We're going after the regional education authorities, who buy teaching benches for technical colleges by tender. Each bench gets two seven-axis collaborative robot arms in lattice padding, with students working right beside them. Plan on 400 benches a year, so 800 arms. Each arm carries 7 kg and reaches 800 mm from shoulder to wrist centre. I want tool positions repeated within 0.2 mm, at least 80 degrees a second at every joint, 150 degrees of turn and 100 of bend each way. If power fails it must hold its load. Without its floor plate a padded arm stays under 30 kg, so two people can lift it. Contact with a person stays under 140 N, and there must be 25 mm for fingers wherever padding or links close on each other.

The tender fixes IP54, 5 to 45 °C and no cables outside. Tools bolt to ISO 9409-1-50-7-M6 and take 48 V at 2 A and EtherCAT through M8 plugs with three and four poles. Our cabinet gives each arm 48 V (350 W mean), EtherCAT, two stop lines and a brake release line through one M23 hybrid plug, and takes back braking energy. The foot has to fit our stands: four M8 on a 184 mm circle and two 6 mm pins 192 mm apart. Benches lack that pattern, so supply a floor plate that bolts down within a 550 mm square. College technicians must be able to change a joint as a unit with hand tools.

Aim for 15,000 euros an arm, parts and assembly. We're a typical robot builder: machining, electronics and assembly here, and suppliers for forgings, castings, extrusions, sheet metal, rubber, plastics, gears, motors, bearings and 3D printing. The printers do metals and rigid plastics, nothing rubbery.

## Design

**What the stretched arm asks of its joints**

The worst case is the arm held out level with 7 kg at the tool face, 926 mm from the shoulder. The load gives 7 × 9.81 × 0.926 = 64 N·m. I estimate 19.6 kg of arm beyond the shoulder, centred 0.43 m out, for another 83 N·m. The same sum at the other joints gives:

| Joint | To hold, N·m | Continuous | Peak |
|---|---|---|---|
| A2 shoulder | 147 | 150 | 176 |
| A3, A4 | 62 | 75 | 110 |
| A5 | 10 | 55 | 110 |
| A6 | 10 | 34 | 40 |

A1 stands upright and holds no weight, but its bearing takes the 147 N·m as tilt. A7 sees only off-centre tools.

**1. Turning and bending joints alternate, and their axes cross.** Shoulder to elbow and elbow to wrist are 400 mm each. Joints set side by side would be simpler to house, but each 100 mm of offset lets the payload twist the link before it with 7 N·m more.

**2. Two drives share a housing.** Links 2, 4 and 6 each hold a bending drive, a turning drive and their electronics; the base holds A1. Links 1, 3 and 5 are closed tubes. One drive per link would need an opening, a cover and a board in every link. Links 1 and 3 are one casting and links 2 and 4 another, which serves the cost aim.

**3. Strain wave gears, because 0.2 mm is a small angle.** At 926 mm it is 0.74 arcminutes, less than the play of an ordinary planetary gear. A1 and A2 get size 32 at 160:1 with an 85 mm motor: 1.43 × 160 × 0.75 = 172 N·m, so the gear's 150 is the limit. Size 25, good for 75, would fail at the shoulder; it serves A3 to A5 with 70 mm motors, at 100:1 on A5. The wrist has size 20 and 50 mm motors. Joint speeds are 98 to 180 degrees a second, which asks up to 180 × 160 / 6 = 4,800 rpm of the wrist motors.

**4. Each joint's drive is one hollow cartridge, so that it can be changed as a unit.** From the output backwards come torque ring, crossed-roller bearing, gear, bearing shield, motor, spring-closed brake and encoders. A1 to A5 share one main bearing, shield and set of lip seals, again for cost. The shoulder brake must hold 147 / 160 = 0.9 N·m at the rotor and is rated 2.5. Encoders read both motor and output, so gear wind-up is measured.

**5. The torque sensor sits out of the way of the arm's bending.** To keep contact forces low, the controller must feel the joint torque. Motor current would include gear friction. A four-spoked 7075 ring with strain gauges joins gear and link; its rim is clamped between bearing and link, so bending goes past the spokes.

**6. A3 and A5 are wedged in from the side.** No straight driver reaches the back of A3 or A5. Each drive is first bolted to a mounting ring. Twelve M6 set screws then press on a V-groove in that ring: at 2.1 kN each, through a 45-degree flank with friction, they seat it with about 18 kN. The stretched arm's 98 N·m there lifts it with 2 × 98 / 0.06 = 3.3 kN. A 0.5 mm stainless band hides the screws.

**7. End stops fit inside the joints.** A steel pin on each output runs in a groove of the housing, or of the mounting ring on A3 and A5. On A1 to A5 it meets a solid lug. In the wrist, polypropylene buffers take the blow and are renewed after a hit. A7 turns 175 degrees each way, which leaves no room for buffers in the groove, so a steel slider passes the blow to buffers beneath it.

**8. The links are sand cast with cores.** A bent hollow tube can't release a steel core, so die casting would mean two halves and a seam. A356 with a nominal 4 mm wall is castable. At the 136 mm round end, 147 N·m gives only about 3 MPa, so stiffness and casting govern there. The cap openings are the weaker sections and need a load test.

**9. Rigid nylon has to be made springy.** Plain struts in PA12 hardly give. I use two honeycomb skins with cells about 25 mm apart, and wind the cells' walls between them into coils 2.6 mm thick, except at the ties, over band screws and where the link falls away. Gaps of 0.6 mm let the powder out. The coil closes solid at a twist of at most 0.005 radians a millimetre: 0.005 × 2.6 = 1.3% of shear, or 0.65% of stretch, against the 1.2% that the nylon springs back from. The coils' corners and repeated knocks are to be tested. I estimate 4 mm at 140 N, which is ½ × 140 × 0.004 = 0.28 J. That is little, so the controller's speed and force limits must protect people; the pads only soften the touch. At 98 degrees a second the stretched arm's load moves at 1.58 m/s and alone carries ½ × 7 × 1.58² = 8.7 J. Students work right beside it and nothing in the arm senses them before it touches them, so the controller must cap the speed far lower at all times, at a figure to be worked out from the moving mass and proved with a force gauge; work will go slower. Three pads cover upper arm, elbow and forearm, each in two halves held by cable ties. Links 1 and 3, the wrist and the tool flange are bare, so the speed cap must be worked out for a touch there. The pads' rims are cut back where links swing past.

**10. The floor plate must be bolted.** It is a 484 mm aluminium disc, 10 mm thick. About its edge, the stretched arm and load pull with 8.5 kg·m against about 3 from base, first link and disc, so it would tip if it stood loose.

**Cables, heat and sealing**

- The trunk runs through bores of 16 mm in A1 to A5 and 10.5 mm in A6 and A7. Its wires are loose and fine-stranded, clamped on both sides of each joint; I estimate at most 1,550 degrees of twist a metre.
- 350 W at 48 V is 7.3 A; the inlet is fused at 15 A. Soft pads and aluminium spreaders lead the servo boards' heat to the castings.
- Either stop line shuts the motor bridges and drops the brakes. The release line can lift brakes but has no path to the bridges.
- Lip seals close the joints. Foam of 2 mm is squeezed to 1.25 under the caps and 1.4 at the base.

**How the pieces are made**

- Links and base: cast, machined at the seats, painted. Casting skins carry 2 mm of stock there.
- Tool flange, torque rings, carriers, shields and mounting rings: turned from 7075, then drilled or milled.
- Rotor shafts: turned and ground 42CrMo4. Cable tubes: hardened and ground 420 stainless.
- Caps: moulded PC-ABS with 1.5 degrees of draft in the screw recesses.
- Panel, bottom plate, spreaders, buffers and bands: laser cut; the spreaders are then milled and the bands rolled. Gaskets and diaphragms: die cut.
- Pads: fused from nylon powder, blasted and dyed.
- Bought: motors, gears, brakes, encoders, bearings, seals, sockets and fasteners. Main bearings, the joints' lip seals and gear flanges are made to order.

**Assembly and service**

1. Build and test each drive on the bench. The stator drops into its heated carrier.
2. Tie the trunks into the closed links, thread them through the drives, and screw the outputs down from the drives' side.
3. Set link 1 into the base and screw it from below, then work outwards. Bending drives are screwed through the cap openings, A3 and A5 from outside. Link 6 gets its buffers, slider, A7 and flange before it goes on.
4. Fit boards, plugs, connector panel, bands, caps and bottom plate.
5. Bolt the arm to its disc, calibrate, and tie on the pads.

To change a joint, cut the pad ties, open the cap and work back. An inner joint means removing all that lies beyond it, and A1's screws are reached from below, with the arm off its floor plate.

**Check against the brief**

- Payload 7 kg: to be checked by weighing the arm, since full stretch takes 147 of the continuous 150 N·m, and 3 / (9.81 × 0.43) = 0.7 kg more arm than I estimate would use up the rest. Even as estimated, the load's centre must lie within 3 / 69 = 0.04 m of the tool face; missed at full stretch for longer loads, which must be held closer in. This is the tightest point: only 29 N·m of peak torque is left for acceleration. Question to the buyer: is that enough, or is a larger shoulder gear and motor worth its mass and cost?
- Reach 800 mm: met, 2 × 400.
- Travel: met, 170 degrees or more of turn and 120 of bend, against 150 and 100.
- Speed: missed beside students, since at 80 degrees a second the stretched arm's load carries ½ × 7 × 1.29² = 5.8 J, and swung by the elbow alone, 0.526 m out, still ½ × 7 × 0.73² = 1.9 J, so the cap must lie lower. This stays open. Question to the buyer: will a lower speed do, or should the bench get a device that senses students before the touch? The drives themselves are set to at least 98 degrees a second, motor speed under load to be tested.
- Repeatability 0.2 mm: to be tested.
- Holding without power: met by brake rating at every joint, with 0.9 of 2.5 N·m at A2, 62 / 160 = 0.4 of 1.2 at A3 and A4, 10 / 100 = 0.1 of 1.2 at A5 and 10 / 160 = 0.06 of 0.4 at A6, while A7's 0.4 × 160 = 64 N·m exceeds its drive's peak of 40; catching a moving arm is to be tested.
- Mass: met on estimate, 23.9 + 2.5 = 26.4 kg against 30.
- 140 N contact: missed at the set speeds; under the speed cap to be tested, and dependent on the controller.
- 25 mm for fingers: missed. I estimate 8 mm where the wrist passes the forearm and its pad, and 13 mm between upper-arm pad and connector box with A2 bent 120 degrees toward that box, A1 being near 0 or 170. The controller must bar the second pose; for the first, the forearm casting and its pad must be cut back, and A6's range reduced toward 100 degrees if need be, until 25 mm stays free through the whole swing, and the slimmer forearm's strength worked out anew. A bench's two arms, drawn 852 mm apart, can also reach each other, so their controllers must keep 25 mm between them. The model that follows has none of these measures, nor the speed cap, yet, and no arm may be released without them all.
- IP54, 5 to 45 °C and 350 W mean: to be tested.
- Tool face, foot, cabinet and tool plugs: met, with seven M6 and a 6 mm pin hole on a 50 mm circle; four M8 on 184 mm and pins 192 mm apart; one M23 hybrid socket; and M8 sockets of three poles for 48 V at 2 A and four for EtherCAT. Braking energy returns through the 48 V wires, to be tested with the cabinet. No cable runs outside.
- Floor plate: met, 484 mm within the 550 mm square. Four M8 hold it from below, for which the bench must be drilled.
- Joint change with hand tools: to be tested. The wrist's two bus plugs must lose their housings before they pass the bore.
- 15,000 euros: not costed; to be worked out from suppliers' prices for 800 arms a year and our own hours. Shared castings, bearings and shields serve it; the made-to-order bearings and gear flanges work against it.

design.py (build123d, millimetres) builds the pieces and their assembly, and ends with product, the parts list, where each made piece names the folder of its shop programs. Its other words: bodies: what moves as one, the first standing still; joins: how the copies of a body hold; joints: a tree, each at 0 in the pose drawn; couples: gears, screws, belts and cables; order: each copy with the way it comes from, and how far; show: about six seconds of the product at work; stands: false if it is held, hung or bolted down; mounted: what a wall, door or bench holds; yearly: how many are made in a year; spec: the ratings, loads, sizes and flows of such a product; drives: what moves each axis; tools: tool points with their payload; harnesses: wires and cables with their ends, holds and runs, cut to length; tolerances: datums, sizes and fits that matter, by piece. Part 1 of 4:

FILE: design.py
"""A pair of seven-axis collaborative arms, each of 7 kg payload and 800 mm reach, in printed lattice pads."""
import functools
import math
from collections import defaultdict
from types import SimpleNamespace

from build123d import *


# ---------------------------------------------------------------- skeleton
BASE_H = 150  # foot to the seam of A1
PLAIN_L = 190  # links 1, 3 and 5: roll seam to pitch axis
CAPPED_L = 210  # links 2 and 4: pitch axis to roll seam
WRIST_L = 92  # wrist centre to the seam of A7
FLANGE_L = 34  # seam of A7 to the tool face
CHEEK_Y = 57  # forearm's axis to the seam of A6
ARM_R, WRIST_R = 68, 52
SEAM = 0.4  # each link ends this far short of a joint's plane
WALL, CAP_WALL = 4, 2.5

# ---------------------------------------------------------------- skins
# A link is a bent tube. Each row is one section, square to the link's side view:
# (y, z) inside the bend, (y, z) outside it, half width, where the widest line lies, flatness of the back.
PLAIN_ROWS = (
    (68, 0, -68, 0, 68, 0.5, 0), (67, 20, -69, 22, 67, 0.5, 0.1), (60, 44, -74, 52, 64, 0.5, 0.5),
    (40, 66, -84, 85, 60, 0.5, 0.9), (16, 86, -96, 120, 58, 0.5, 1), (1, 103, -106, 160, 59, 0.5, 1),
    (-4, 113, -107, 198, 62, 0.5, 1), (-4.5, 118, -91, 230, 65, 0.5, 1), (-3.5, 120.4, -63, 249, 67, 0.5, 0.7),
    (-2, 121.5, -31, 256.5, 68, 0.5, 0.2), (0, 122, 0, 258, 68, 0.5, 0))
CAPPED_ROWS = (
    (0, 68, 0, -68, 68, 0.5, 0), (2, 68.5, 33, -68.5, 68, 0.5, 0.1), (3.5, 69.6, 67, -64, 67, 0.47, 0.6),
    (4.5, 72, 98, -45, 65, 0.42, 1), (4.5, 76, 114, -11, 63, 0.4, 1), (2, 84, 113, 34, 60, 0.42, 1),
    (-10, 98, 101, 80, 59, 0.47, 1), (-34, 119, 84, 118, 61, 0.5, 0.9), (-57, 142, 73, 148, 65, 0.5, 0.4),
    (-66.5, 165, 68.6, 168, 67.6, 0.5, 0.1), (-68, 186, 68, 186, 68, 0.5, 0), (-68, 198, 68, 198, 68, 0.5, 0),
    (-68, 210, 68, 210, 68, 0.5, 0))
FOREARM_ROWS = (
    (68, 0, -68, 0, 68, 0.5, 0), (67, 24, -68, 24, 67, 0.5, 0.1), (58, 55, -70, 54, 63, 0.5, 0.4),
    (35, 84, -75, 82, 56, 0.53, 0.8), (0, 102, -81, 102, 49, 0.56, 1), (-35, 113, -85, 116, 45, 0.56, 1),
    (-56, 122, -89, 130, 43, 0.52, 1), (-63, 130, -93, 154, 44, 0.5, 1), (-63.5, 134.5, -94.5, 186, 48, 0.5, 1),
    (-62.5, 136.4, -92.5, 217, 51, 0.5, 0.9), (-61, 137.3, -86, 237.5, 52, 0.5, 0.4), (-59, 137.8, -73, 241.5, 52, 0.5, 0),
    (-57, 138, -57, 242, 52, 0.5, 0))
WRIST_ROWS = (
    (-57, 52, -57, -52, 52, 0.5, 0), (-55.8, 52.2, -40, -56, 52.5, 0.5, 0), (-54.7, 52.6, -14, -68, 53, 0.47, 0.3),
    (-53.8, 53.3, 20, -79, 53, 0.44, 0.8), (-53, 54.3, 52, -70, 53, 0.42, 1), (-52.5, 56, 70, -40, 53, 0.42, 1),
    (-52.2, 59, 70, -2, 52.5, 0.45, 1), (-52, 65, 62, 35, 52, 0.48, 0.8), (-52, 76, 54, 66, 52, 0.5, 0.2),
    (-52, 92, 52, 92, 52, 0.5, 0))
ROUND = 48  # points round a section


def polar(r, angle, z=None):
    x, y = r * math.cos(math.radians(angle)), r * math.sin(math.radians(angle))
    return (x, y) if z is None else (x, y, z)


def spaced(count, start=0):
    return [start + k * 360 / count for k in range(count)]


@functools.cache
def slopes(rows):
    """Slopes of the natural cubic spline through each column."""
    last, found = len(rows) - 1, [[0.0] * len(rows[0]) for _ in rows]
    for _ in range(40):
        for k in range(last + 1):
            a, b = max(k - 1, 0), min(k + 1, last)
            found[k] = [(3 * (rows[b][i] - rows[a][i]) - sum(found[n][i] for n in (a, b) if n != k)) / (2 * (b - a))
                        for i in range(len(rows[0]))]
    return found


def row_at(rows, u):
    k = min(max(int(u), 0), len(rows) - 2)
    t = u - k
    return [(1 + 2 * t) * (1 - t) ** 2 * a + t * (1 - t) ** 2 * p + t * t * (3 - 2 * t) * b + t * t * (t - 1) * q
            for a, b, p, q in zip(rows[k], rows[k + 1], slopes(rows)[k], slopes(rows)[k + 1])]


def skin_point(rows, u, v):
    """u counts rows; v goes round in degrees, from the inside of the bend over +x to the back."""
    yi, zi, yo, zo, half, mid, flat = row_at(rows, u)
    across, out = math.sin(math.radians(v)), -math.cos(math.radians(v))
    if out > 0:
        flank, back = 1.11 * out, 1 - 0.14 * across ** 2
        out += flat * (flank / (1 + (flank / back) ** 30) ** (1 / 30) - out)
    share = mid + out * (1 - mid if out > 0 else mid)
    return Vector(half * across, yi + (yo - yi) * share, zi + (zo - zi) * share)


def skin_normal(rows, u, v):
    normal, flank = ((skin_point(rows, u + 0.05, a) - skin_point(rows, u - 0.05, a)).cross(skin_point(rows, u, a + 2) - skin_point(rows, u, a - 2)) for a in (v, 90))
    return normal.normalized() * math.copysign(1, flank.X)


@functools.cache
def skin(rows, out=0.0):
    """The smooth solid through the rows, grown by out; both ends stay in their planes."""
    grid, last = [], 3 * (len(rows) - 1)
    for k in range(last + 1):
        yi, zi, yo, zo, *_ = row_at(rows, k / 3)
        square = Vector(0, zi - zo, yo - yi).normalized()
        grid.append([])
        for v in [*spaced(ROUND), 360]:
            normal = skin_normal(rows, k / 3, v) if out else square
            if out and k in (0, last):
                normal = (normal - square * normal.dot(square)).normalized()
            grid[-1].append(skin_point(rows, k / 3, v) + normal * out)
    side = Face.make_surface_from_array_of_points(grid, tol=0.03, min_deg=3, max_deg=3)
    return Solid(Shell([side, *(Face(Wire([rim])) for rim in side.edges() if rim.is_closed)])).fix()


# ---------------------------------------------------------------- drives
# Each drive is drawn about z, which points to its output; z = 0 is the circular spline's face on the motor side.
PITCH = {2: 0.4, 2.5: 0.45, 3: 0.5, 4: 0.7, 5: 0.8, 6: 1, 8: 1.25}
CLEAR = {2: 2.4, 2.5: 2.9, 3: 3.4, 4: 4.5, 5: 5.5, 6: 6.6, 8: 9}
HEAD = {2: 3.8, 2.5: 4.5, 3: 5.5, 4: 7, 5: 8.5, 6: 10, 8: 13}  # ISO 4762
PLAY, TIGHT, SNUG = 0.02, 0.02, 0.005  # on the radius: a pilot's clearance, a press fit, a ball bearing's press fit
SLIP, SHRUNK = 0.06, 0.045  # on the radius: a cartridge's clearance in its link, and a stator's fit, which still grips at 80 C
PIN_GRIP = 0.02  # holes for pressed pins are reamed this much under size
LEAD = 0.5  # lead-in chamfers


class Sizes(SimpleNamespace):
    __hash__ = object.__hash__

    def plus(self, **more):
        return Sizes(**{**vars(self), **more})


ARM = Sizes(  # what A1 to A5 share
    frame="arm", link_r=ARM_R, seam_z=21, screw=4, small=3, dowel=(4, 20), pin=5, pin_l=34, stop=6, stop_floor=6, stop_top=11, step_z=11, groove_w=12,
    gear_r=55, spigot_r=44, spline_h=9, body_circle=50, body_screw_l=30, own_screw_l=20,
    roller_h=16, roller=4, race_r=50, out_r=64, out_circle=59, out_screw_z=16, out_screw_l=25, roller_grams=(255, 480), seal_r=66, seal_h=4,
    ring_h=8, register_r=62.9, relief_r=55.5, window_r=52, gauge_r=36.5, out_flange=10, shield_h=4, carrier_h=6, link_flange=6,
    front=(40, 50, 6), rear=(30, 37, 4), front_z=-3.5, bore_r=10, shaft_seal_r=12, cam_pilot_r=13.5, cam_circle=16.5, cam_screw_l=8,
    brake_seat_r=14, brake_flats=26.2, code_seat_r=13, tube_r=9, tube_bore_r=8, lead_hole=7,
    brake="Arm", brake_r=34, brake_h=12, brake_circle=30, brake_screw_l=12, brake_nm=1.2, brake_watts=6, brake_grams=190,
    code_r=21, reader_r=33.5, reader_circle=30, grip_z=20)
WRIST = Sizes(  # what A6 and A7 share
    frame="wrist", link_r=WRIST_R, seam_z=11, screw=3, small=2.5, dowel=(3, 16), pin=4, pin_l=28, stop=5, stop_floor=-2.5, stop_top=2.5, step_z=2.5, groove_w=8,
    gear_r=35, spigot_r=27.5, spline_h=6, body_circle=31.2, body_screw_l=25, own_screw_l=16,
    roller_h=8, roller=2, race_r=35.5, out_r=45, out_circle=40.5, out_screw_z=6, out_screw_l=20, roller_grams=(85, 188), seal_r=48, seal_h=3,
    ring_h=7, register_r=43.8, relief_r=37.5, window_r=34.5, gauge_r=27, out_flange=6, shield_h=3, carrier_h=5, link_flange=4,
    front=(30, 37, 4), rear=(20, 27, 4), front_z=-3, bore_r=7, shaft_seal_r=8, cam_pilot_r=9.5, cam_circle=12, cam_screw_l=8,
    brake_seat_r=9.3, brake_flats=17.4, code_seat_r=8.6, tube_r=6, tube_bore_r=5.25, lead_hole=5,
    brake="Wrist", brake_r=25, brake_h=10, brake_circle=21.5, brake_screw_l=10, brake_nm=0.4, brake_watts=6, brake_grams=85,
    code_r=18, reader_r=24.5, reader_circle=21.5, grip_z=-2.5)
# rated is the gear's limit for the mean torque; peak is what the controller allows the joint.
LARGE = ARM.plus(
    motor=85, stator_l=27, stack_l=13, magnet_r=30.5, rotor_seat_r=26, motor_nm=1.43, motor_grams=(270, 100), lead_well=12,
    gear=32, cup_r=40.6, cup_l=22, boss_r=26, boss_h=5.5, cup_circle=21, cup_screw=(5, 16), cam_h=8.5,
    gear_grams=(250, 90, 170), hub_r=29, spoke=12, rated=150, peak=176,
    brake="Shoulder", brake_r=41, brake_circle=37, brake_nm=2.5, brake_watts=8, brake_grams=280)
MEDIUM = ARM.plus(
    motor=70, stator_l=23, stack_l=10, magnet_r=25, rotor_seat_r=21, motor_nm=0.74, motor_grams=(170, 60), lead_well=10,
    gear=25, cup_r=31.8, cup_l=17, boss_r=20, boss_h=3, cup_circle=16, cup_screw=(4, 12), cam_h=6.5,
    gear_grams=(260, 40, 80), hub_r=23, spoke=10, gauge_r=32, rated=75, peak=110)
SMALL = WRIST.plus(
    motor=50, stator_l=16, stack_l=8, magnet_r=17.5, rotor_seat_r=15, motor_nm=0.3, motor_grams=(62, 24), lead_well=8,
    gear=20, cup_r=25.4, cup_l=14, boss_r=16, boss_h=3, cup_circle=13, cup_screw=(3, 8), cam_h=5.2,
    gear_grams=(65, 22, 43), hub_r=21, spoke=6, rated=34, peak=40)
BOLTS, CUP_BOLTS = spaced(8, 22.5), spaced(12)  # angles of the screw circles, and of the flexspline's
QUARTERS = spaced(4)
BRAKE_BOLTS, READER_BOLTS = spaced(3, 30), spaced(3, 90)
READER_Z, PCB = 5.5, 1.6  # from the brake to the encoder's reading board; thickness of all boards
SENSOR_R, SENSOR_BORE_R, SENSOR_SPOTS = 30, 10, [polar(18, a) for a in (45, 225)]  # torque board
FOIL_H = 1.2  # gauge foil with its stiffener
REGISTER_H = 1.5  # rim of the main bearing, which centres torque ring and flexspline
FOIL_PINS = [(x, 3 * k - 4.5) for x in (-14, 14) for k in range(4)]  # supply and signal of each bridge
FOIL_PIN_D, FOIL_HOLE_D = 0.8, 1
DIAPHRAGM_T, SHAFT_SEAL_H = 0.5, 3  # they shut the gear's grease in
BRAKE_PILOT_H, DISC_FLOAT = 1.5, 0.6
DOWEL_ANGLE, A6_CLOCKING = 45, 180  # the pin that clocks a drive's body; A6's leads leave on the side away from A7
TRACK_W = (6, 4)  # faces of the output's and the motor's encoder ring


def circle(r, angles):
    return [polar(r, a) for a in angles]


def hole(kind, d, spots, z, depth, thread=0, way=-1, blind=False):
    """Holes along z whose mouths lie at z and look toward way. kind: drill, flat, ream or tap."""
    return Sizes(kind=kind, d=d, spots=spots, z=z, depth=depth, thread=thread or depth, way=way, blind=blind or bool(thread))


def levels(d):
    """Where the faces of a drive lie along its axis."""
    z = Sizes(rollers=d.spline_h + d.roller_h, flange=-d.shield_h - d.carrier_h, collar=d.front_z - d.front[2])
    z.top, z.seat = z.rollers + d.ring_h, z.flange - d.link_flange
    if hasattr(d, "motor"):
        z.stator = z.flange - 0.5
        z.stack = z.stator - (d.stator_l - d.stack_l) / 2
        z.wall = z.stator - d.stator_l - 1
        z.brake = z.wall - d.rear[2] - 2
        z.tail = z.brake - d.brake_h
    return z


def outline(corners):
    """The polygon through (r, z) corners; a third number chamfers that corner."""
    points = []
    for k, (r, z, *cut) in enumerate(corners):
        for other in (corners[k - 1], corners[(k + 1) % len(corners)]) if cut else ():
            share = cut[0] / math.dist((r, z), other[:2])
            points.append((r + (other[0] - r) * share, z + (other[1] - z) * share))
        points += [] if cut else [(r, z)]
    return points


def turn(corners, at=Location(), mode=Mode.ADD):
    """Revolves a half section about the z axis of at."""
    with BuildSketch(at * Plane.XZ.location) as half:
        Polygon(*outline(corners), align=None)
    return revolve(half.sketch, Axis.Z.located(at), mode=mode)


def band(r0, r1, z0, z1):
    return [(r0, z0), (r1, z0), (r1, z1), (r0, z1)]


def rod(d, length, at):
    return Solid.make_cylinder(d / 2, length, Plane(at))


def drill(holes, at=Location()):
    for h in holes:
        mouths = [at * Pos(x, y, h.z) * Rot(90 + 90 * h.way, 0, 0) for x, y in h.spots]
        add([rod(h.d, h.thread, m) for m in mouths], mode=Mode.SUBTRACT)
        if h.depth > h.thread:
            add([rod(h.d - PITCH[h.d], h.depth, m) for m in mouths], mode=Mode.SUBTRACT)


def radial(r, angle, z):
    """A place on a cylinder, with its z axis pointing outward."""
    return Rot(0, 0, angle) * Pos(r, 0, z) * Rot(0, 90, 0)


FLIP = Rot(180, 0, 0)


def shield_section(d):
    z, seat = levels(d), (d.front[1] + PLAY) / 2
    return [(seat - 1.5, -2), (d.spigot_r - SNUG, -2), (d.spigot_r - SNUG, 0, LEAD), (d.gear_r - SLIP, 0, LEAD),
            (d.gear_r - SLIP, -d.shield_h, LEAD), (d.spigot_r - 1 - PLAY, -d.shield_h),
            (d.spigot_r - 1 - PLAY, -d.shield_h - 2, LEAD), (seat + 3.5, -d.shield_h - 2), (seat + 3.5, z.collar, LEAD),
            (seat, z.collar, 0.3), (seat, d.front_z), (seat - 1.5, d.front_z)]


def dowel_hole(d, z, depth, way, over=0.1, clocking=0):
    return hole("ream", d.dowel[0] + over, [polar(d.body_circle, DOWEL_ANGLE + clocking)], z, depth, way=way)


def body_holes(d, z, depth, way=-1, **dowel):
    return [hole("drill", CLEAR[d.screw], circle(d.body_circle, BOLTS), z, depth, way=way),
            hole("drill", CLEAR[d.small], circle(d.body_circle, QUARTERS), z, depth, way=way), dowel_hole(d, z, depth, way, **dowel)]


def shield(d):
    """Centres the circular spline's h6 spigot without play, and carries the rotor's front bearing, which is bonded in a jig that centres it on that register."""
    with BuildPart() as piece:
        turn(shield_section(d))
        drill(body_holes(d, 0, d.shield_h, 1))
    return piece.part


def carrier_section(d):
    z, seat, bore = levels(d), d.rear[1] / 2, d.motor / 2
    back = z.stack - d.stack_l
    return [(d.spigot_r - 1, -d.shield_h, LEAD), (d.gear_r - SLIP, -d.shield_h, LEAD), (d.gear_r - SLIP, z.flange, LEAD),
            (bore + 2.5, z.flange), (bore + 2.5, z.brake - BRAKE_PILOT_H, 1), (d.brake_r + PLAY, z.brake - BRAKE_PILOT_H, 0.3),
            (d.brake_r + PLAY, z.brake), (seat - 2, z.brake), (seat - 2, z.brake + 1.2),
            (seat, z.brake + 1.2), (seat, z.wall, 0.3), (bore - 1, z.wall), (bore - 1, back), (bore - SHRUNK, back),
            (bore - SHRUNK, -d.shield_h - 3, 0.3), (d.spigot_r - 1, -d.shield_h - 3)]


def carrier_holes(d):
    z = levels(d)
    return [*body_holes(d, z.flange, d.carrier_h, over=-PIN_GRIP),
            hole("flat", HEAD[d.small] + 0.5, circle(d.body_circle, QUARTERS), z.flange, d.small + 0.5, blind=True),
            hole("tap", d.small, circle(d.brake_circle, BRAKE_BOLTS), z.brake, z.wall - z.brake)]


def lead_window(d):
    return radial(d.motor / 2 + 2.5, 90, levels(d).wall - 1)


def lead_well(d):
    """The motor's leads leave the back of the winding. They are fed through well and window first, and drawn out as the stator sinks, so they never lie beside it."""
    return hole("flat", d.lead_well, [(0, (d.motor - d.lead_well) / 2 - 1.3)], levels(d).wall, d.lead_hole / 2 + 1.2, way=1, blind=True)


def carrier(d):
    """Cup that holds and cools the stator, with the rear bearing in its floor and a pilot for the brake behind it."""
    with BuildPart() as piece:
        turn(carrier_section(d))
        drill([*carrier_holes(d), lead_well(d)])
        add(rod(d.lead_hole, 7, lead_window(d) * FLIP), mode=Mode.SUBTRACT)
    return piece.part


def shaft_section(d):
    z, front, rear = levels(d), d.front[0] / 2 + SNUG, d.rear[0] / 2 + SNUG
    collar, back = max(front + 1.2, d.rotor_seat_r + 1), z.stack - d.stack_l - 1
    relief = [(front + 1.5, z.collar), (front + 1.5, z.collar - 1), (collar, z.collar - 1)] if collar > front + 2 else [(collar, z.collar)]
    return [(d.bore_r, 2.5 - SHAFT_SEAL_H), (d.shaft_seal_r, 2.5 - SHAFT_SEAL_H), (d.shaft_seal_r, 2.5, 0.3),
            (d.cam_pilot_r, 2.5, LEAD), (d.cam_pilot_r, 0), (front, 0, LEAD),
            (front, z.collar), *relief, (collar, z.stack + 1), (d.rotor_seat_r + TIGHT, z.stack + 1),
            (d.rotor_seat_r + TIGHT, back, LEAD), (rear + 1.2, back), (rear + 1.2, z.wall), (rear, z.wall),
            (rear, z.brake - 1, 0.3), (d.brake_seat_r - 2 * PLAY, z.brake - 1), (d.brake_seat_r - 2 * PLAY, z.tail + 3, 0.3),
            (d.code_seat_r + TIGHT / 2, z.tail + 3), (d.code_seat_r + TIGHT / 2, z.tail - 1, 0.3), (d.bore_r, z.tail - 1, 0.3)]


def shaft_holes(d):
    return [hole("tap", d.small, circle(d.cam_circle, QUARTERS), 0, 8, thread=6, way=1)]


def shaft(d):
    """Two flats drive the brake's disc."""
    z, flat = levels(d), d.brake_flats / 2 - 2 * PLAY
    with BuildPart() as piece:
        turn(shaft_section(d))
        with BuildSketch(Plane.XY.offset(z.brake - 1)):
            with PolarLocations(flat, 2):
                Rectangle(3, d.brake_flats, align=(Align.MIN, Align.CENTER))
        extrude(amount=-d.brake_h, mode=Mode.SUBTRACT)
        drill(shaft_holes(d))
    return piece.part


def ring_section(d):
    z, rim = levels(d), d.relief_r
    hub = [(d.boss_r, z.rollers + 1), (d.boss_r, d.cup_l)]
    pilot, register, step = d.tube_r + 3, d.register_r, z.rollers + REGISTER_H + 0.3
    return [(d.tube_bore_r, z.top, 0.3), (d.out_r - SLIP, z.top, LEAD), (d.out_r - SLIP, step, 0.3),
            (register, step), (register, z.rollers, 0.3), (rim, z.rollers),
            (rim, z.rollers + 1), *hub, (pilot, d.cup_l), (pilot, d.cup_l - 2.5, LEAD), (d.tube_r + PLAY, d.cup_l - 2.5, LEAD),
            (d.tube_r + PLAY, z.top - 2), (d.tube_bore_r, z.top - 2)]


def ring_holes(d):
    z = levels(d)
    return [hole("drill", CLEAR[d.screw], circle(d.out_circle, BOLTS), z.top, d.ring_h, way=1),
            hole("ream", d.pin - PIN_GRIP, [(d.out_circle, 0)], z.top, d.ring_h, way=1),
            hole("tap", d.cup_screw[0], circle(d.cup_circle, CUP_BOLTS), z.top, z.top - d.cup_l, way=1),
            hole("tap", 2.5, SENSOR_SPOTS, z.top, z.top - d.cup_l, thread=d.ring_h - 1, way=1).plus(blind=False)]


WINDOW_R = 3.5  # corners of the torque ring's windows


def spoke_openings(d):
    return [hole("drill", d.spoke / 2 - 0.5, circle(d.gauge_r, QUARTERS), levels(d).top, d.ring_h - 1, way=1)]


def ring_windows(d):
    with BuildSketch() as windows:
        Circle(d.window_r)
        Circle(d.hub_r, mode=Mode.SUBTRACT)
        Rectangle(2 * d.gear_r, d.spoke, mode=Mode.SUBTRACT)
        Rectangle(d.spoke, 2 * d.gear_r, mode=Mode.SUBTRACT)
        fillet(windows.vertices(), WINDOW_R)
    return windows.sketch


def torque_ring(d):
    """Hub and rim, joined by four spokes that bend under the joint's torque."""
    with BuildPart() as piece:
        turn(ring_section(d))
        extrude(Pos(0, 0, levels(d).top) * ring_windows(d), -d.ring_h, mode=Mode.SUBTRACT)
        drill(ring_holes(d) + spoke_openings(d))
    return piece.part


def diaphragm(d):
    """Bonded over the torque ring's windows on the gear's side; it takes a ten-thousandth of the torque."""
    with BuildPart() as piece:
        turn(band(d.boss_r + 0.3, d.relief_r - 0.3, 0, DIAPHRAGM_T))
    return piece.part


def tube_span(d):
    return levels(d).tail - 4.5, levels(d).top - 2


def tube_skin(d):
    """The encoder's end leads into the shaft seal."""
    start, end = tube_span(d)
    return [(d.tube_r - 0.25, start), (d.tube_r, start + LEAD), (d.tube_r, end)]


def tube(d):
    """Keeps the cables off the rotor, is the shaft seal's track, and brings the output's angle back to the encoder; it is bonded in a centring jig."""
    with BuildPart() as piece:
        turn([*tube_skin(d), *((d.tube_bore_r, z) for z in reversed(tube_span(d)))])
    return piece.part


# Set screws of A3 and A5, under the bands. Their points bear on the lower flank of a V-groove all round the ring, each as deep as its own hole needs,
# and at 2.5 N m wedge the ring on its shoulder with 18 kN, five times what the arm's bending lifts it with
RADIAL_BOLTS, SET_SCREW, SET_POINT, SET_POINT_R = spaced(12, 15), (6, 8), 1.5, 59
MOUNT_BORE_R, MOUNT_PIN, MOUNT_PIN_DEPTH = 62, (58.5, 0), 10
MOUNT_R, VEE_R, VEE_FLOOR = MOUNT_BORE_R - PLAY / 2, SET_POINT_R - 0.6, 1.25
VEE_Z = SET_POINT_R - VEE_R - SET_POINT / 2
VEE = [(VEE_R + 4, VEE_Z + VEE_FLOOR + 4), (VEE_R, VEE_Z + VEE_FLOOR), (VEE_R, VEE_Z), (VEE_R + 4, VEE_Z - 4)]
MOUNT_SECTION = [(ARM.gear_r, ARM.stop_top, LEAD), (MOUNT_R, ARM.stop_top, LEAD), (MOUNT_R, levels(ARM).seat, LEAD),
                 (ARM.gear_r - 9, levels(ARM).seat, 0.3), (ARM.gear_r - 9, levels(ARM).flange, LEAD), (ARM.gear_r, levels(ARM).flange)]
RING_PIN_HOLE = hole("ream", ARM.dowel[0] - PIN_GRIP, [MOUNT_PIN], levels(ARM).seat, MOUNT_PIN_DEPTH + 0.5, blind=True)
LINK_PIN_HOLE = hole("ream", ARM.dowel[0] + 0.1, [MOUNT_PIN], levels(ARM).seat, ARM.dowel[1] - MOUNT_PIN_DEPTH + 1, way=1, blind=True)


def seat_holes(d, clocking=0):
    flange = levels(d).flange
    return [hole("drill", CLEAR[d.screw], circle(d.body_circle, BOLTS), flange, d.link_flange, way=1), dowel_hole(d, flange, d.link_flange + STOCK, 1, clocking=clocking),
            hole("flat", d.lead_hole + 1, circle(d.body_circle - d.screw + 1, (90, 270)), flange, d.link_flange + 3, way=1)]  # the motor's leads pass here


def groove_r(d):
    return d.out_r + 0.6 - d.groove_w / 2


def track(d, reach, middle=0, sunk=0):
    """A groove in a housing, whose cutter goes so many degrees to each side."""
    return Sizes(r=groove_r(d), width=d.groove_w, angles=(middle - reach, middle, middle + reach), top=d.stop_top, floor=d.stop_floor - sunk)


# The striker runs in a groove of the housing, and meets its stop 0.4 to 4 degrees past the controller's limit. On A1 to A5 that is a solid lug,
# which bears the drive's peak at 110 MPa and takes a runaway's 30 J by crushing 2 mm. In the wrist a plastic buffer takes 5 J by crushing 2.5 mm
# at 86 N m, and is then renewed. A7's travel leaves no room for one in the groove, so a slider passes the blow to buffers under it
BUFFER_T, BUFFER_SPAN, STOP_PLAY = 5, 10.5, 0.15
SLIDER_SPAN, SLIDER_DECK, SLIDER_WEB, SLIDER_BOSS = 18, 1.5, 1.5, 5
ROLL_GROOVE, PITCH_GROOVE = track(ARM, 168.5), track(ARM, 121)
A6_GROOVES = [track(WRIST, 124 + BUFFER_SPAN)]
A7_GROOVES = [track(WRIST, 160), track(WRIST, SLIDER_SPAN + 8, 180, SLIDER_DECK), track(WRIST, 3.5 + BUFFER_SPAN, 180, SLIDER_DECK + BUFFER_T)]


def arc_slot(r, width, angles):
    return SlotArc(Edge.make_three_point_arc(*circle(r, angles)), width, mode=Mode.PRIVATE)


def cut_grooves(grooves, at=Location()):
    for each in grooves:
        with BuildSketch(at * Pos(0, 0, each.floor)) as slot:
            add(arc_slot(each.r, each.width, each.angles))
        extrude(slot.sketch, each.top - each.floor, dir=Plane(at).z_dir, mode=Mode.SUBTRACT)


def buffer_keys(grooves):
    """The ends of the deepest groove bulge inward, and keep the buffers there."""
    last = grooves[-1]
    return hole("flat", last.width, circle(WRIST.out_circle, last.angles[::2]), last.top, last.top - last.floor, way=1, blind=True)


def buffer_outline():
    width = WRIST.groove_w - 2 * STOP_PLAY
    with BuildSketch() as shape:
        add(arc_slot(groove_r(WRIST), width, (-BUFFER_SPAN, 0, BUFFER_SPAN)))
        with Locations(polar(WRIST.out_circle, -BUFFER_SPAN)):
            Circle(width / 2)
        split(bisect_by=Plane.XZ.offset(STOP_PLAY))
    return shape.face()


def make_stop_buffer():
    with BuildPart() as piece:
        extrude(buffer_outline(), BUFFER_T, dir=(0, 0, 1))
    return piece.part


SLIDER = track(WRIST, SLIDER_SPAN, 180, SLIDER_DECK).plus(width=WRIST.groove_w - 2 * STOP_PLAY)
SLIDER_SLOT = track(WRIST, 180 - math.degrees((SLIDER_WEB + WRIST.stop + 1) / 2 / WRIST.out_circle)).plus(r=WRIST.out_circle, width=WRIST.stop + 1)
SLIDER_FOOT = Pos(-SLIDER.r, 0, SLIDER.floor - BUFFER_T + 0.5)


def make_stop_slider():
    """The striker runs in from either end, up to the web in its middle."""
    with BuildPart() as piece:
        with BuildSketch(Plane.XY.offset(SLIDER.floor)):
            add(arc_slot(SLIDER.r, SLIDER.width, SLIDER.angles))
        extrude(amount=SLIDER.top - SLIDER.floor, dir=(0, 0, 1))
        add(rod(SLIDER_BOSS, BUFFER_T, SLIDER_FOOT))
        cut_grooves([SLIDER_SLOT])
    return piece.part


def make_mounting_ring():
    with BuildPart() as piece:
        turn(MOUNT_SECTION)
        turn(VEE, mode=Mode.SUBTRACT)
        cut_grooves([ROLL_GROOVE])
        drill([*seat_holes(ARM), RING_PIN_HOLE])
    return piece.part


def make_arm_bearing_shield(): return shield(ARM)
def make_wrist_bearing_shield(): return shield(WRIST)
def make_stator_carrier_85(): return carrier(LARGE)
def make_stator_carrier_70(): return carrier(MEDIUM)
def make_stator_carrier_50(): return carrier(SMALL)
def make_rotor_shaft_85(): return shaft(LARGE)
def make_rotor_shaft_70(): return shaft(MEDIUM)
def make_rotor_shaft_50(): return shaft(SMALL)
def make_torque_ring_32(): return torque_ring(LARGE)
def make_torque_ring_25(): return torque_ring(MEDIUM)
def make_torque_ring_20(): return torque_ring(SMALL)
def make_cable_tube_85(): return tube(LARGE)
def make_cable_tube_70(): return tube(MEDIUM)
def make_cable_tube_50(): return tube(SMALL)
def make_grease_diaphragm_32(): return diaphragm(LARGE)
def make_grease_diaphragm_25(): return diaphragm(MEDIUM)
def make_grease_diaphragm_20(): return diaphragm(SMALL)


# ---------------------------------------------------------------- bought parts of the drives
def turned(corners, holes=()):
    with BuildPart() as piece:
        turn(corners)
        drill(holes)
    return piece.part


def raceway(r, z0, z1, depth):
    middle = (z0 + z1) / 2
    return [(r, z0), (r, middle - depth), (r - depth, middle), (r, middle + depth), (r, z1)]


# The arm's main bearing is stepped. Its race of 4 mm rollers on a circle of 100 lies above the inner ring's blind threads,
# and 3.1 inside the nearest hole of the outer ring. The rollers are drawn as a ridge of the outer ring
ROLLER_FLANGE_R, ROLLER_GAP = 53.5, 0.3


def roller_threads(d):
    depth, thread = (6.2, 5.7) if d.frame == "arm" else (d.roller_h, 0)
    return [hole("tap", size, circle(d.body_circle, angles), d.spline_h, depth, thread) for size, angles in ((d.screw, BOLTS), (d.small, QUARTERS))]


def roller_race(d, play):
    return raceway(d.race_r + play, d.out_screw_z, levels(d).rollers, d.roller / math.sqrt(2))


def make_roller_inner(d):
    step = d.out_screw_z - ROLLER_GAP
    flange = [(ROLLER_FLANGE_R, d.spline_h), (ROLLER_FLANGE_R, step), (d.race_r - PLAY, step)] if d.frame == "arm" else []
    return turned([(d.spigot_r - SNUG, levels(d).rollers), (d.spigot_r - SNUG, d.spline_h, 0.3), *flange, *roller_race(d, -PLAY)], roller_threads(d))


def make_roller_outer(d):
    """Its skirt sinks the screws' heads and backs the striker down to its stop, in a radial slot that leaves the centring to the register."""
    top, low, inside = levels(d).rollers, d.stop_top + STRIKER_Z, ROLLER_FLANGE_R + ROLLER_GAP
    skirt = [(inside, low), (inside, d.out_screw_z)] if d.frame == "arm" else [(d.race_r + PLAY, low)]
    with BuildPart() as piece:
        turn([(d.register_r, top), (d.register_r, top + REGISTER_H), (d.out_r - PLAY, top + REGISTER_H, LEAD), (d.out_r - PLAY, low, LEAD), *skirt, *roller_race(d, PLAY)])
        drill([hole("drill", CLEAR[d.screw], circle(d.out_circle, BOLTS), low, top - low),
               hole("flat", HEAD[d.screw] + 0.5, circle(d.out_circle, BOLTS), low, d.out_screw_z - low)])
        with BuildSketch(Plane.XY.offset(low)), Locations((d.out_circle, 0)):
            SlotOverall(d.stop + 0.4, d.stop + 0.1)
        extrude(amount=top - low, mode=Mode.SUBTRACT)
    return piece.part


def make_ball_inner(bore, outside, width):
    return turned([(bore / 2, width, 0.3), (bore / 2, 0, 0.3), *raceway((bore + outside) / 4 - 0.02, 0, width, 0.6)])


def make_ball_outer(bore, outside, width):
    return turned([(outside / 2, width, 0.3), (outside / 2, 0, 0.3), *raceway((bore + outside) / 4 + 0.02, 0, width, 0.6)])


def make_wave_spring(d):
    """Stands 1.8 high when free; drawn as a flat ring of its fitted height of 0.8"""
    return turned(band(d.rear[1] / 2 - 1.5, d.rear[1] / 2 - 0.1, 0, 0.8))


def make_circular_spline(d):
    return turned([(d.cup_r + 0.1, 0), (d.spigot_r - 1.5, 0), (d.spigot_r - 1.5, -1.5), (d.spigot_r, -1.5, 0.3), (d.spigot_r, 0),
                   (d.gear_r - 0.1, 0), (d.gear_r - 0.1, d.spline_h), (d.spigot_r, d.spline_h), (d.spigot_r, d.spline_h + 1.5, 0.3),
                   (d.spigot_r - 1.5, d.spline_h + 1.5), (d.spigot_r - 1.5, d.spline_h), (d.cup_r + 0.1, d.spline_h)],
                  body_holes(d, 0, d.spline_h))


def make_flexspline(d):
    floor = d.cup_l - d.boss_h
    return turned([(d.cup_r - 0.8, 0), (d.cup_r, 0), (d.cup_r, floor + 1.6, 0.6), (d.boss_r, floor + 1.6), (d.boss_r, d.cup_l),
                   (d.tube_r + 3, d.cup_l, LEAD), (d.tube_r + 3, floor), (d.boss_r, floor), (d.boss_r, floor + 0.8), (d.cup_r - 0.8, floor + 0.8)],
                  [hole("drill", CLEAR[d.cup_screw[0]], circle(d.cup_circle, CUP_BOLTS), floor, d.boss_h)])


CAM_WEB = 3


def make_wave_generator(d):
    recess = d.cam_circle + 4
    return turned([(d.cam_pilot_r, 0, LEAD), (d.cup_r - 0.9, 0), (d.cup_r - 0.9, d.cam_h, LEAD), (recess, d.cam_h), (recess, CAM_WEB), (d.cam_pilot_r, CAM_WEB)],
                  [hole("drill", CLEAR[d.small], circle(d.cam_circle, QUARTERS), 0, CAM_WEB)])


def lead_root(d):
    return radial(d.magnet_r + 3.5, 90, lead_window(d).position.Z)


def make_stator(d):
    z, bore, r = levels(d), d.magnet_r + 0.5, d.motor / 2
    back, end = z.stack - d.stack_l, z.stator - d.stator_l
    with BuildPart() as piece:
        turn([(bore, z.stator, 1), (r - 1.5, z.stator, 1), (r - 1.5, z.stack), (r, z.stack), (r, back, LEAD), (r - 1.5, back), (r - 1.5, end, 1), (bore, end, LEAD)])
        with Locations(lead_root(d) * Pos(1.4, 0)):  # the potted ends of the three phases
            Box(4, d.lead_well / 2 + 1.5, 2, align=(Align.MAX, Align.CENTER, Align.MAX))
    return piece.part


def make_rotor(d):
    z = levels(d)
    return turned([(d.rotor_seat_r, z.stack + 1, LEAD), (d.magnet_r, z.stack + 1), (d.magnet_r, z.stack - d.stack_l - 1), (d.rotor_seat_r, z.stack - d.stack_l - 1)])


READER_POST, READER_SPIGOT = 5, 1  # the reader's three posts stand in recesses of the brake, which centre it


def reader_threads(d):
    return [hole("tap", 2.5, circle(d.reader_circle, READER_BOLTS), READER_SPIGOT - d.brake_h, 5.6, thread=4.8)]


def brake_grip(d):
    return d.brake_screw_l - 5


def make_brake(d):
    """z = 0 is its mounting face; coil, springs, armature and counterplate are one solid"""
    bore, slot = d.brake_seat_r + 3, d.brake_circle - 3
    return turned([(bore, 0), (d.brake_r, 0), (d.brake_r, -d.brake_h, LEAD), (bore, -d.brake_h), (bore, -4.1), (slot, -4.1), (slot, -1.9), (bore, -1.9)],
                  [hole("drill", CLEAR[d.small], circle(d.brake_circle, BRAKE_BOLTS), -d.brake_h, d.brake_h),
                   hole("flat", HEAD[d.small] + 0.5, circle(d.brake_circle, BRAKE_BOLTS), -d.brake_h, d.brake_h - brake_grip(d)),
                   hole("flat", READER_POST + 0.1, circle(d.reader_circle, READER_BOLTS), -d.brake_h, READER_SPIGOT), *reader_threads(d)])


def make_brake_disc(d):
    """Its hub floats on the shaft's flats, twice as far as the armature needs to lay it on the counterplate."""
    hub, rim, front, back = d.brake_seat_r + 2.3, d.brake_circle - 3.7, -1 - DISC_FLOAT, 3 - d.brake_h + DISC_FLOAT
    with BuildPart() as piece:
        turn([(0, front), (hub, front), (hub, -2.2), (rim, -2.2), (rim, -3.8), (hub, -3.8), (hub, back), (0, back)])
        with BuildSketch():
            Circle(d.brake_seat_r)
            Rectangle(d.brake_flats, 2 * hub, mode=Mode.INTERSECT)
        extrude(amount=-d.brake_h, mode=Mode.SUBTRACT)
    return piece.part


def make_motor_code_ring(d):
    """A light press fit; a puller grips under its rim and draws both rings off. z = 0 is the back of the brake, as for the other parts of the encoder."""
    hub, neck, inside = d.code_seat_r + 2.6, d.code_r - 2, d.code_r - TRACK_W[1]
    return turned([(d.code_seat_r, 3, 0.3), (hub, 3), (hub, -0.6), (neck, -0.6), (neck, -2), (d.code_r, -2), (d.code_r, -4), (inside, -4), (inside, -1.4), (d.code_seat_r, -1.4)])


def make_output_code_ring(d):
    """Pressed on until it is flush with the motor's ring, so that the tube's length doesn't count in its air gap. Its hub ends in a flared mouth for the cables."""
    seat, rim = d.tube_r - TIGHT / 2, d.tube_r + 1 + TRACK_W[0]
    return turned([(seat, -2), (rim, -2), (rim, -4), (d.tube_r + 1, -4), (d.tube_r + 1, -6.2, 0.3),
                   (d.tube_bore_r, -6.2, 0.8), (d.tube_bore_r, -5.2), (seat, -5.2)])


def make_reader(d):
    """Each head lies on the middle of its ring. Two opposed ones read the output's; in their mean a sideways shift of the tube cancels."""
    posts, output = circle(d.reader_circle, READER_BOLTS), d.tube_r + 1 + TRACK_W[0] / 2
    with BuildPart() as piece:
        turn(band(d.tube_r + 2, d.reader_r, -READER_Z - PCB, -READER_Z))
        with BuildSketch(Plane.XY.offset(READER_SPIGOT)):
            with Locations(*posts):
                Circle(READER_POST / 2)
        extrude(amount=-READER_Z - READER_SPIGOT)
        with BuildSketch(Plane.XY.offset(-READER_Z)):
            with Locations((d.code_r - TRACK_W[1] / 2, 0), (output, 0), (-output, 0)):
                Rectangle(3, 5)
        extrude(amount=1)
        drill([hole("drill", CLEAR[2.5], posts, -READER_Z - PCB, READER_Z + PCB + READER_SPIGOT)])
    return piece.part


def make_gauge_foil(d):
    """A flexible circuit with a stiffened middle; four arms fold two gauges each onto the flanks of a spoke, in its inner half.
    Its eight pins stand through the torque board and are soldered from above. z = 0 is the ring's face."""
    with BuildPart() as piece:
        turn(band(SENSOR_BORE_R, 21, 0, FOIL_H))
        for angle in QUARTERS:
            with Locations(Rot(0, 0, angle) * Pos(20, 0, 0)):
                Box(d.gauge_r - 20, 4, 0.3, align=(Align.MIN, Align.CENTER, Align.MIN))
            with BuildSketch(Rot(0, 0, angle) * Plane.YZ.offset(d.gauge_r - 3).location):
                flank = d.spoke / 2 + PLAY
                Polygon((-flank - 0.3, 0.3), (-flank - 0.3, -5), (-flank, -5), (-flank, 0), (flank, 0), (flank, -5), (flank + 0.3, -5), (flank + 0.3, 0.3), align=None)
            extrude(amount=3.5)
        add([rod(FOIL_PIN_D, FOIL_H + PCB + 0.8, Pos(*place)) for place in FOIL_PINS])
        drill([hole("drill", CLEAR[2.5], SENSOR_SPOTS, 0, FOIL_H)])
    return piece.part


def make_seal(d):
    """Its lip presses on the main bearing's outer ring."""
    top = d.seam_z - SEAM
    low, lip = top - d.seal_h, d.out_r - 0.25
    return turned([(d.seal_r, top), (d.seal_r, low, 0.3), (d.seal_r - 1.2, low), (d.seal_r - 1.2, top - 1.6), (lip, top - 1.2), (lip, top - 0.6), (lip + 0.8, top)])


def make_shaft_seal(d):
    """Sits in the rotor shaft's end, and its lip presses on the cable tube."""
    r, low, lip = d.shaft_seal_r, 2.5 - SHAFT_SEAL_H, d.tube_r - 0.15
    return turned([(r, 2.5), (r, low, 0.3), (lip + 0.8, low), (lip, low + 1.6), (lip, low + 2.2), (lip + 0.6, low + 2.2), (r - 0.9, low + 1), (r - 0.9, 2.5)])


TRUNK_D, TOOL_LEAD_D = 4.8, 3.6  # the bundles that the grommets grip


def make_grommet(d, bundle):
    """Slit rubber plug that clamps the bundle in the output's bore. z = 0 is the torque ring's face."""
    grip, plug = bundle / 2, d.tube_bore_r + 0.2
    return turned([(grip, 1, 0.8), (plug + 0.8, 1), (plug + 0.8, 0), (plug, 0), (plug, -6, LEAD), (grip, -6, 0.8)])


def make_sleeve_grommet(d, bundle):
    """The same with a neck, which grips only at its tip and so lengthens the stretch that twists."""
    grip, plug, low, tip = bundle / 2, d.tube_bore_r + 0.2, d.grip_z - 2.5, d.grip_z + 2.5
    return turned([(grip, tip, LEAD), (grip + 2.5, tip, LEAD), (plug, 1), (plug + 0.8, 1), (plug + 0.8, 0), (plug, 0), (plug, -6, LEAD), (grip + 2, -6, 0.8), (grip + 1, low - 1), (grip, low)])


def make_lead_bush(d):
    r = d.lead_hole / 2
    return turned([(r - 0.6, 0.6), (r + 0.7, 0.6), (r + 0.7, 0), (r, 0), (r, -3, 0.3), (r - 0.6, -3)])


# Behind A2 and A4 a clip holds the trunk, on a post that is screwed into the brake in place of one of the reader's screws.
# Behind A6 one holds the tool's lead, on a spacer: there the lead has run on straight from A7, and twists over 120 mm.
CLIP_POST, CLIP_SPACER, CLIP_T, CLIP_REACH, CLIP_W = 10, 2.5, 0.8, 6.5, 6


def clip_foot(d):
    return Pos(0, d.reader_circle, -READER_Z - PCB) * FLIP


def clip_eye(bundle):
    return -CLIP_REACH, 0, CLIP_T + bundle / 2


def make_cable_clip(bundle):
    with BuildPart() as piece:
        with BuildSketch(Plane.XZ):
            Polygon(*band(-CLIP_REACH, 3, 0, 2 * CLIP_T), align=None)
            with Locations(clip_eye(bundle)[::2]):
                Circle(bundle / 2 + CLIP_T)
                Circle(bundle / 2, mode=Mode.SUBTRACT)
        extrude(amount=CLIP_W / 2, both=True)
        drill([hole("drill", CLEAR[2.5], [(0, 0)], 0, 2 * CLIP_T)])
    return piece.part


def make_clip_spacer():
    return turned(band(CLEAR[2.5] / 2, READER_POST / 2, 0, CLIP_SPACER))


MOUNT_H = 13


def make_cable_tie_mount():
    with BuildPart() as piece:
        Box(14, 9, 1.5, align=(Align.CENTER, Align.CENTER, Align.MIN))
        Box(5, 8, MOUNT_H, align=(Align.CENTER, Align.CENTER, Align.MIN))
        with Locations((0, 0, MOUNT_H - 3)):
            Box(5, 4, 2.5, mode=Mode.SUBTRACT)
    return piece.part


# ---------------------------------------------------------------- standard parts
def socket_head(corners, z, key, depth):
    with BuildPart() as piece:
        turn(corners)
        with BuildSketch(Plane.XY.offset(z)):
            RegularPolygon(key / 2, 6, major_radius=False)
        extrude(amount=-depth, mode=Mode.SUBTRACT)
    return piece.part


def make_cap_screw(d, length):
    key = {2.5: 2, 3: 2.5, 4: 3, 5: 4, 8: 6}[d]
    return socket_head([(0, -length), (d / 2, -length, 0.12 * d), (d / 2, 0), (HEAD[d] / 2, 0), (HEAD[d] / 2, d, 0.1 * d), (0, d)], d, key, 0.55 * d)


def make_button_screw(d, length):
    return socket_head([(0, -length), (d / 2, -length, 0.12 * d), (d / 2, 0), (0.95 * d, 0), (0.95 * d, 0.08 * d), (0.87 * d, 0.22 * d), (0.4 * d, 0.55 * d), (0, 0.55 * d)],
                       0.55 * d, d - 1, 0.35 * d)


def make_set_screw(d, length):
    """ISO 4027; z = 0 is its point."""
    return socket_head([(0, 0), (SET_POINT / 2, 0), (d / 2, (d - SET_POINT) / 2), (d / 2, length, 0.1 * d), (0, length)], length, d / 2, 3.5)


def make_dowel(d, length):
    return turned([(0, 0), (d / 2, 0, 0.3), (d / 2, length, 0.3), (0, length)])


SQUEEZED = 0.75  # an O-ring's height in its groove, in cords


def make_o_ring(bore, cord):
    with BuildPart() as piece:
        Torus((bore + cord) / 2, cord / 2)
    return piece.part


def o_ring_groove(bore, cord, at=Location()):
    turn(band(bore / 2, bore / 2 + 1.3 * cord, 0, SQUEEZED * cord), at, Mode.SUBTRACT)


STRIKER_Z = 0.5  # the striker's tip passes this far over the housing


def make_striker_pin(d):
    """Turns with the output and meets the stop; it also clocks main bearing, torque ring and link."""
    shoulder = levels(d).rollers - d.stop_floor - STRIKER_Z
    return turned([(0, 0), (d.stop / 2, 0, 0.3), (d.stop / 2, shoulder), (d.pin / 2, shoulder), (d.pin / 2, d.pin_l, 0.3), (0, d.pin_l)])


STUD_L = {2.5: 12, 3: 6}


def standoff_thread(d, length):
    return [hole("tap", d, [(0, 0)], length, 7, way=1)]


def make_standoff(d, length, flats):
    with BuildPart() as piece:
        with BuildSketch():
            RegularPolygon(flats / 2, 6, major_radius=False)
        extrude(amount=length)
        turn([(0, 0), (0, -STUD_L[d]), (d / 2, -STUD_L[d], 0.3), (d / 2, 0)])
        drill(standoff_thread(d, length))
    return piece.part


# ---------------------------------------------------------------- links
STOCK = 2  # left on the castings where they are machined
ACROSS, HALF_TURN = Rot(90, 0, 0), Rot(0, 0, 180)
# Where each drive lies in the link that takes its output, and in the link that houses it.
ROLL_OUTPUT = HALF_TURN * Pos(0, 0, -ARM.seam_z)
PITCH_OUTPUT = Pos(0, ARM.seam_z, PLAIN_L) * ACROSS
WRIST_OUTPUT = Pos(0, WRIST.seam_z - CHEEK_Y, PLAIN_L) * ACROSS
FLANGE_OUTPUT = Pos(0, 0, -WRIST.seam_z)
BASE_SEAT = HALF_TURN * Pos(0, 0, BASE_H - ARM.seam_z)
PITCH_SEAT = Pos(0, ARM.seam_z, 0) * ACROSS
ROLL_SEAT = Pos(0, 0, CAPPED_L - ARM.seam_z)
WRIST_SEAT = Pos(0, WRIST.seam_z - CHEEK_Y, 0) * ACROSS
FLANGE_SEAT = Pos(0, 0, WRIST_L - WRIST.seam_z)


def output_flange(d):
    """What is cast inside a link's end to take a drive's output."""
    z = levels(d)
    return [(d.out_r - STOCK, d.seam_z - 1), (d.link_r + 2, d.seam_z - 1), (d.link_r + 2, z.top + d.out_flange + 8), (d.link_r - 6, z.top + d.out_flange),
            (d.out_circle - 6, z.top + d.out_flange, 1.5), (d.out_circle - 6, z.top - STOCK), (d.out_r - STOCK, z.top - STOCK, 2)]


def output_bore(d):
    face = d.seam_z + SEAM
    return [(0, face - 3), (d.link_r + 2, face - 3), (d.link_r + 2, face), (d.out_r, face, LEAD), (d.out_r, levels(d).top), (0, levels(d).top)]


def output_holes(d):
    top = levels(d).top
    return [hole("tap", d.screw, circle(d.out_circle, BOLTS), top, d.out_flange + 3, thread=d.out_flange + 1.5),
            hole("ream", d.pin + 0.1, [(d.out_circle, 0)], top, d.out_flange + 1, blind=True)]


def seat_flange(d):
    """What is cast inside a link's end to house a drive."""
    z, bore = levels(d), d.body_circle - d.screw + 0.2
    return [(d.out_r - STOCK, d.seam_z + 1), (d.link_r + 8, d.seam_z + 1), (d.link_r + 8, z.seat - STOCK), (bore - STOCK, z.seat - STOCK, 1),
            (bore - STOCK, z.flange + STOCK), (d.gear_r - STOCK, z.flange + STOCK, 2), (d.gear_r - STOCK, d.step_z + STOCK), (d.out_r - STOCK, d.step_z + STOCK, 2)]


def mouth_steps(d):
    """Radius and floor of each step, from a housing's face inward: seal, room for the bearing."""
    return [(d.seal_r, d.seam_z - SEAM - d.seal_h), (d.out_r + 0.6, d.step_z)]


def seat_steps(d):
    return [*mouth_steps(d), (d.gear_r, levels(d).flange), (d.body_circle - d.screw + 0.2, levels(d).seat - STOCK - 1)]


MOUNT_STEPS = [*mouth_steps(ARM.plus(step_z=ARM.stop_floor - 1)), (MOUNT_BORE_R, levels(ARM).seat)]
MOUNT_FLANGE = [(ARM.out_r - STOCK, ARM.seam_z + 1), (ARM_R + 4, ARM.seam_z + 1), (ARM_R + 4, levels(ARM).seat - 15), (MOUNT_BORE_R - 4, levels(ARM).seat - 3),
                (MOUNT_BORE_R - 4, levels(ARM).seat + STOCK), (MOUNT_BORE_R - STOCK, levels(ARM).seat + 2 * STOCK), (MOUNT_BORE_R - STOCK, ARM.stop_floor - 1),
                (ARM.out_r - STOCK, ARM.stop_floor + 1)]


def stepped_bore(d, steps):
    z = d.seam_z - SEAM
    corners = [(0, z + 3), (d.link_r + 2, z + 3), (d.link_r + 2, z)]
    for k, (r, floor) in enumerate(steps):
        corners += [(r, z, LEAD) if k in (0, 2) else (r, z), (r, floor)]
        z = floor
    return [*corners, (0, z)]


def slanted(low, high):
    """The plane of a cap's rim, through two (y, z) points; its z axis points out of the link."""
    return Plane((0, *low), x_dir=(-1, 0, 0), z_dir=(0, high[1] - low[1], low[0] - high[0])).location


FOAM, GASKET = 2, 1.25  # closed-cell gaskets, as cut and drawn, and the gap that squeezes them
CAP_SEAT, CAP_FOOT = 3.4, 6  # height of the screws' seats, and the feet under them that set the gap
BIG_CAP = Sizes(rows=CAPPED_ROWS, at=slanted((33, -68), (80, 128)), spots=[(-59, 86), (59, 86), (0, 186)], gate=(64.6, 73.5))
SMALL_CAP = Sizes(rows=WRIST_ROWS, at=slanted((-42, -56), (53.5, 67)), spots=[(-48, 56), (48, 56), (0, 144)], gate=(52.8, 70))
GATE_LAND = (6, 1.4)  # the flat on a cap's edge where its gate is cut off
BOARD_W, BOARD_H = 80, 58  # two-axis drive board
BOARD_SPOTS = [(-35, -24), (35, -24), (-35, 19), (35, 19)]
SPREADER_H, SPREADER_T = 5, 2  # the heat spreader under each servo board: height of its bosses, and its floor
WRIST_POST, BASE_POST, POST_FLATS = 45, 60, 7  # aluminium standoffs, which lead the heat on to the casting
ARM_LUGS = Plane((0, 40, 84), x_dir=(-1, 0, 0), z_dir=(0, 1, 0)).location

WRIST_LUGS = Plane((0, WRIST.seam_z - CHEEK_Y - levels(WRIST).seat, 0), x_dir=(-1, 0, 0), z_dir=(0, 1, 0)).location
ARM_BOARD, WRIST_BOARD = ARM_LUGS * Pos(0, 0, SPREADER_H), WRIST_LUGS * Pos(0, 0, WRIST_POST + SPREADER_H)
BASE_BOARD = Pos(0, 0, BASE_H - ARM.seam_z + levels(ARM).seat - BASE_POST - SPREADER_H) * FLIP
BASE_BOARD_W, BASE_BOARD_SPOTS = 94, [(x, y) for x in (-42, 42) for y in (-42, 42)]
BAND_Z, BAND_W, BAND_T, BAND_SCREWS = 184, 25, 0.5, (265, 275)
BAND_SEAT_R, BAND_SEAT_Z = ARM_R - BAND_T, BAND_Z - 0.3  # milled true to the joint, so that the band lies flush
BACK_FACE_R = {"base": 65, "arm": 55, "wrist": 36.5}  # how far the seats' backs are machined


@functools.cache
def room(rows):
    return skin(rows, -WALL)


def ring_solid(corners, at):
    with BuildPart() as piece:
        turn(corners, at)
    return piece.part


def outward_slot(place, width, mode=Mode.ADD):
    x, y = place
    add(SlotCenterPoint((x + math.copysign(12, x), y) if x else (x, y + 12), place, width, mode=Mode.PRIVATE), mode=mode)


def cap_bosses(cap):
    """Under a cap's rim; each runs outward into the wall."""
    with BuildPart() as bosses:
        with BuildSketch(cap.at * Pos(0, 0, STOCK)):
            for place in cap.spots:
                outward_slot(place, 10)
        extrude(amount=-12)
    return bosses.part


def cap_threads(cap):
    return [hole("tap", 3, cap.spots, 0, 8, thread=6, way=1)]


def board_lugs():
    with BuildPart() as lugs:
        with BuildSketch(ARM_LUGS * Pos(0, 0, -2)):
            for x, y in BOARD_SPOTS:
                SlotCenterPoint((x + math.copysign(18, x), y), (x, y), 8.5)
        extrude(amount=-9)
        add([rod(8, STOCK + 2, ARM_LUGS * Pos(x, y, -2)) for x, y in BOARD_SPOTS])
    return lugs.part


LUG_FACES = [hole("flat", 9, BOARD_SPOTS, STOCK + 1, STOCK + 1, way=1, blind=True)]
BOARD_THREADS = [hole("tap", 3, BOARD_SPOTS, 0, 8.5, thread=7, way=1)]
WRIST_THREADS = [BOARD_THREADS[0].plus(depth=7.8, thread=6.8)]  # they end under the striker's groove


def hollow(rows, *solid):
    """The room that a link's core leaves: all inside the wall but flanges, bosses and lugs."""
    with BuildPart() as core:
        add(room(rows))
        for each in solid:
            add(each, mode=Mode.SUBTRACT)
    return core.part


def tie_pad(rows):
    """The face of a pad inside a link's back, where the trunk is tied."""
    inward = -skin_normal(rows, 3.5, 180)
    return Plane(skin_point(rows, 3.5, 180) + inward * (WALL + 1.5), x_dir=(1, 0, 0), z_dir=inward).location


@functools.cache
def plain_hollow():
    return hollow(PLAIN_ROWS, ring_solid(output_flange(ARM), ROLL_OUTPUT), ring_solid(output_flange(ARM), PITCH_OUTPUT), rod(18, 3, tie_pad(PLAIN_ROWS) * FLIP))


@functools.cache
def forearm_hollow():
    return hollow(FOREARM_ROWS, ring_solid(output_flange(ARM), ROLL_OUTPUT), ring_solid(output_flange(WRIST), WRIST_OUTPUT), rod(18, 3, tie_pad(FOREARM_ROWS) * FLIP))


@functools.cache
def capped_hollow():
    pin_boss = rod(14, 15 + STOCK, ROLL_SEAT * Pos(MOUNT_PIN[0] + 2, 0, levels(ARM).seat + STOCK) * FLIP)
    return hollow(CAPPED_ROWS, ring_solid(seat_flange(ARM), PITCH_SEAT), ring_solid(MOUNT_FLANGE, ROLL_SEAT), cap_bosses(BIG_CAP), board_lugs(), pin_boss)


@functools.cache
def wrist_hollow():
    return hollow(WRIST_ROWS, ring_solid(seat_flange(WRIST), WRIST_SEAT), ring_solid(seat_flange(WRIST), FLANGE_SEAT), cap_bosses(SMALL_CAP))


def closed_link(rows, inside, far, far_at):
    with BuildPart() as piece:
        add(skin(rows))
        for d, at in ((ARM, ROLL_OUTPUT), (far, far_at)):
            turn(output_bore(d), at, Mode.SUBTRACT)
            drill(output_holes(d), at)
        add(inside, mode=Mode.SUBTRACT)
    return piece.part


def make_plain_link():
    """Links 1 and 3."""
    return closed_link(PLAIN_ROWS, plain_hollow(), ARM, PITCH_OUTPUT)


def make_forearm_link():
    """Link 5, which narrows to one cheek beside the wrist."""
    return closed_link(FOREARM_ROWS, forearm_hollow(), WRIST, WRIST_OUTPUT)


def make_capped_link():
    """Links 2 and 4: each houses a pitch drive, a roll drive and their board."""
    seat = levels(ARM).seat
    with BuildPart() as piece:
        add(skin(CAPPED_ROWS))
        split(bisect_by=Plane(BIG_CAP.at), keep=Keep.BOTTOM)
        turn(stepped_bore(ARM, seat_steps(ARM)), PITCH_SEAT, Mode.SUBTRACT)
        turn(band(0, BACK_FACE_R["arm"], seat - STOCK - 1, seat), PITCH_SEAT, Mode.SUBTRACT)
        turn(stepped_bore(ARM, MOUNT_STEPS), ROLL_SEAT, Mode.SUBTRACT)
        turn(band(BAND_SEAT_R, ARM_R + STOCK, BAND_SEAT_Z, CAPPED_L), mode=Mode.SUBTRACT)
        cut_grooves([PITCH_GROOVE], PITCH_SEAT)
        drill(seat_holes(ARM), PITCH_SEAT)
        drill([LINK_PIN_HOLE], ROLL_SEAT)
        drill(cap_threads(BIG_CAP), BIG_CAP.at)
        drill(LUG_FACES + BOARD_THREADS, ARM_LUGS)
        add([rod(SET_SCREW[0], 10, ROLL_SEAT * radial(SET_POINT_R, a, 0)) for a in RADIAL_BOLTS], mode=Mode.SUBTRACT)
        add([rod(2.5, 6, radial(ARM_R - 5, a, BAND_Z + BAND_W / 2)) for a in BAND_SCREWS], mode=Mode.SUBTRACT)
        add(capped_hollow(), mode=Mode.SUBTRACT)
    return piece.part


WRIST_SEATS = (WRIST_SEAT, seat_holes(WRIST, A6_CLOCKING), A6_GROOVES), (FLANGE_SEAT, seat_holes(WRIST), A7_GROOVES)
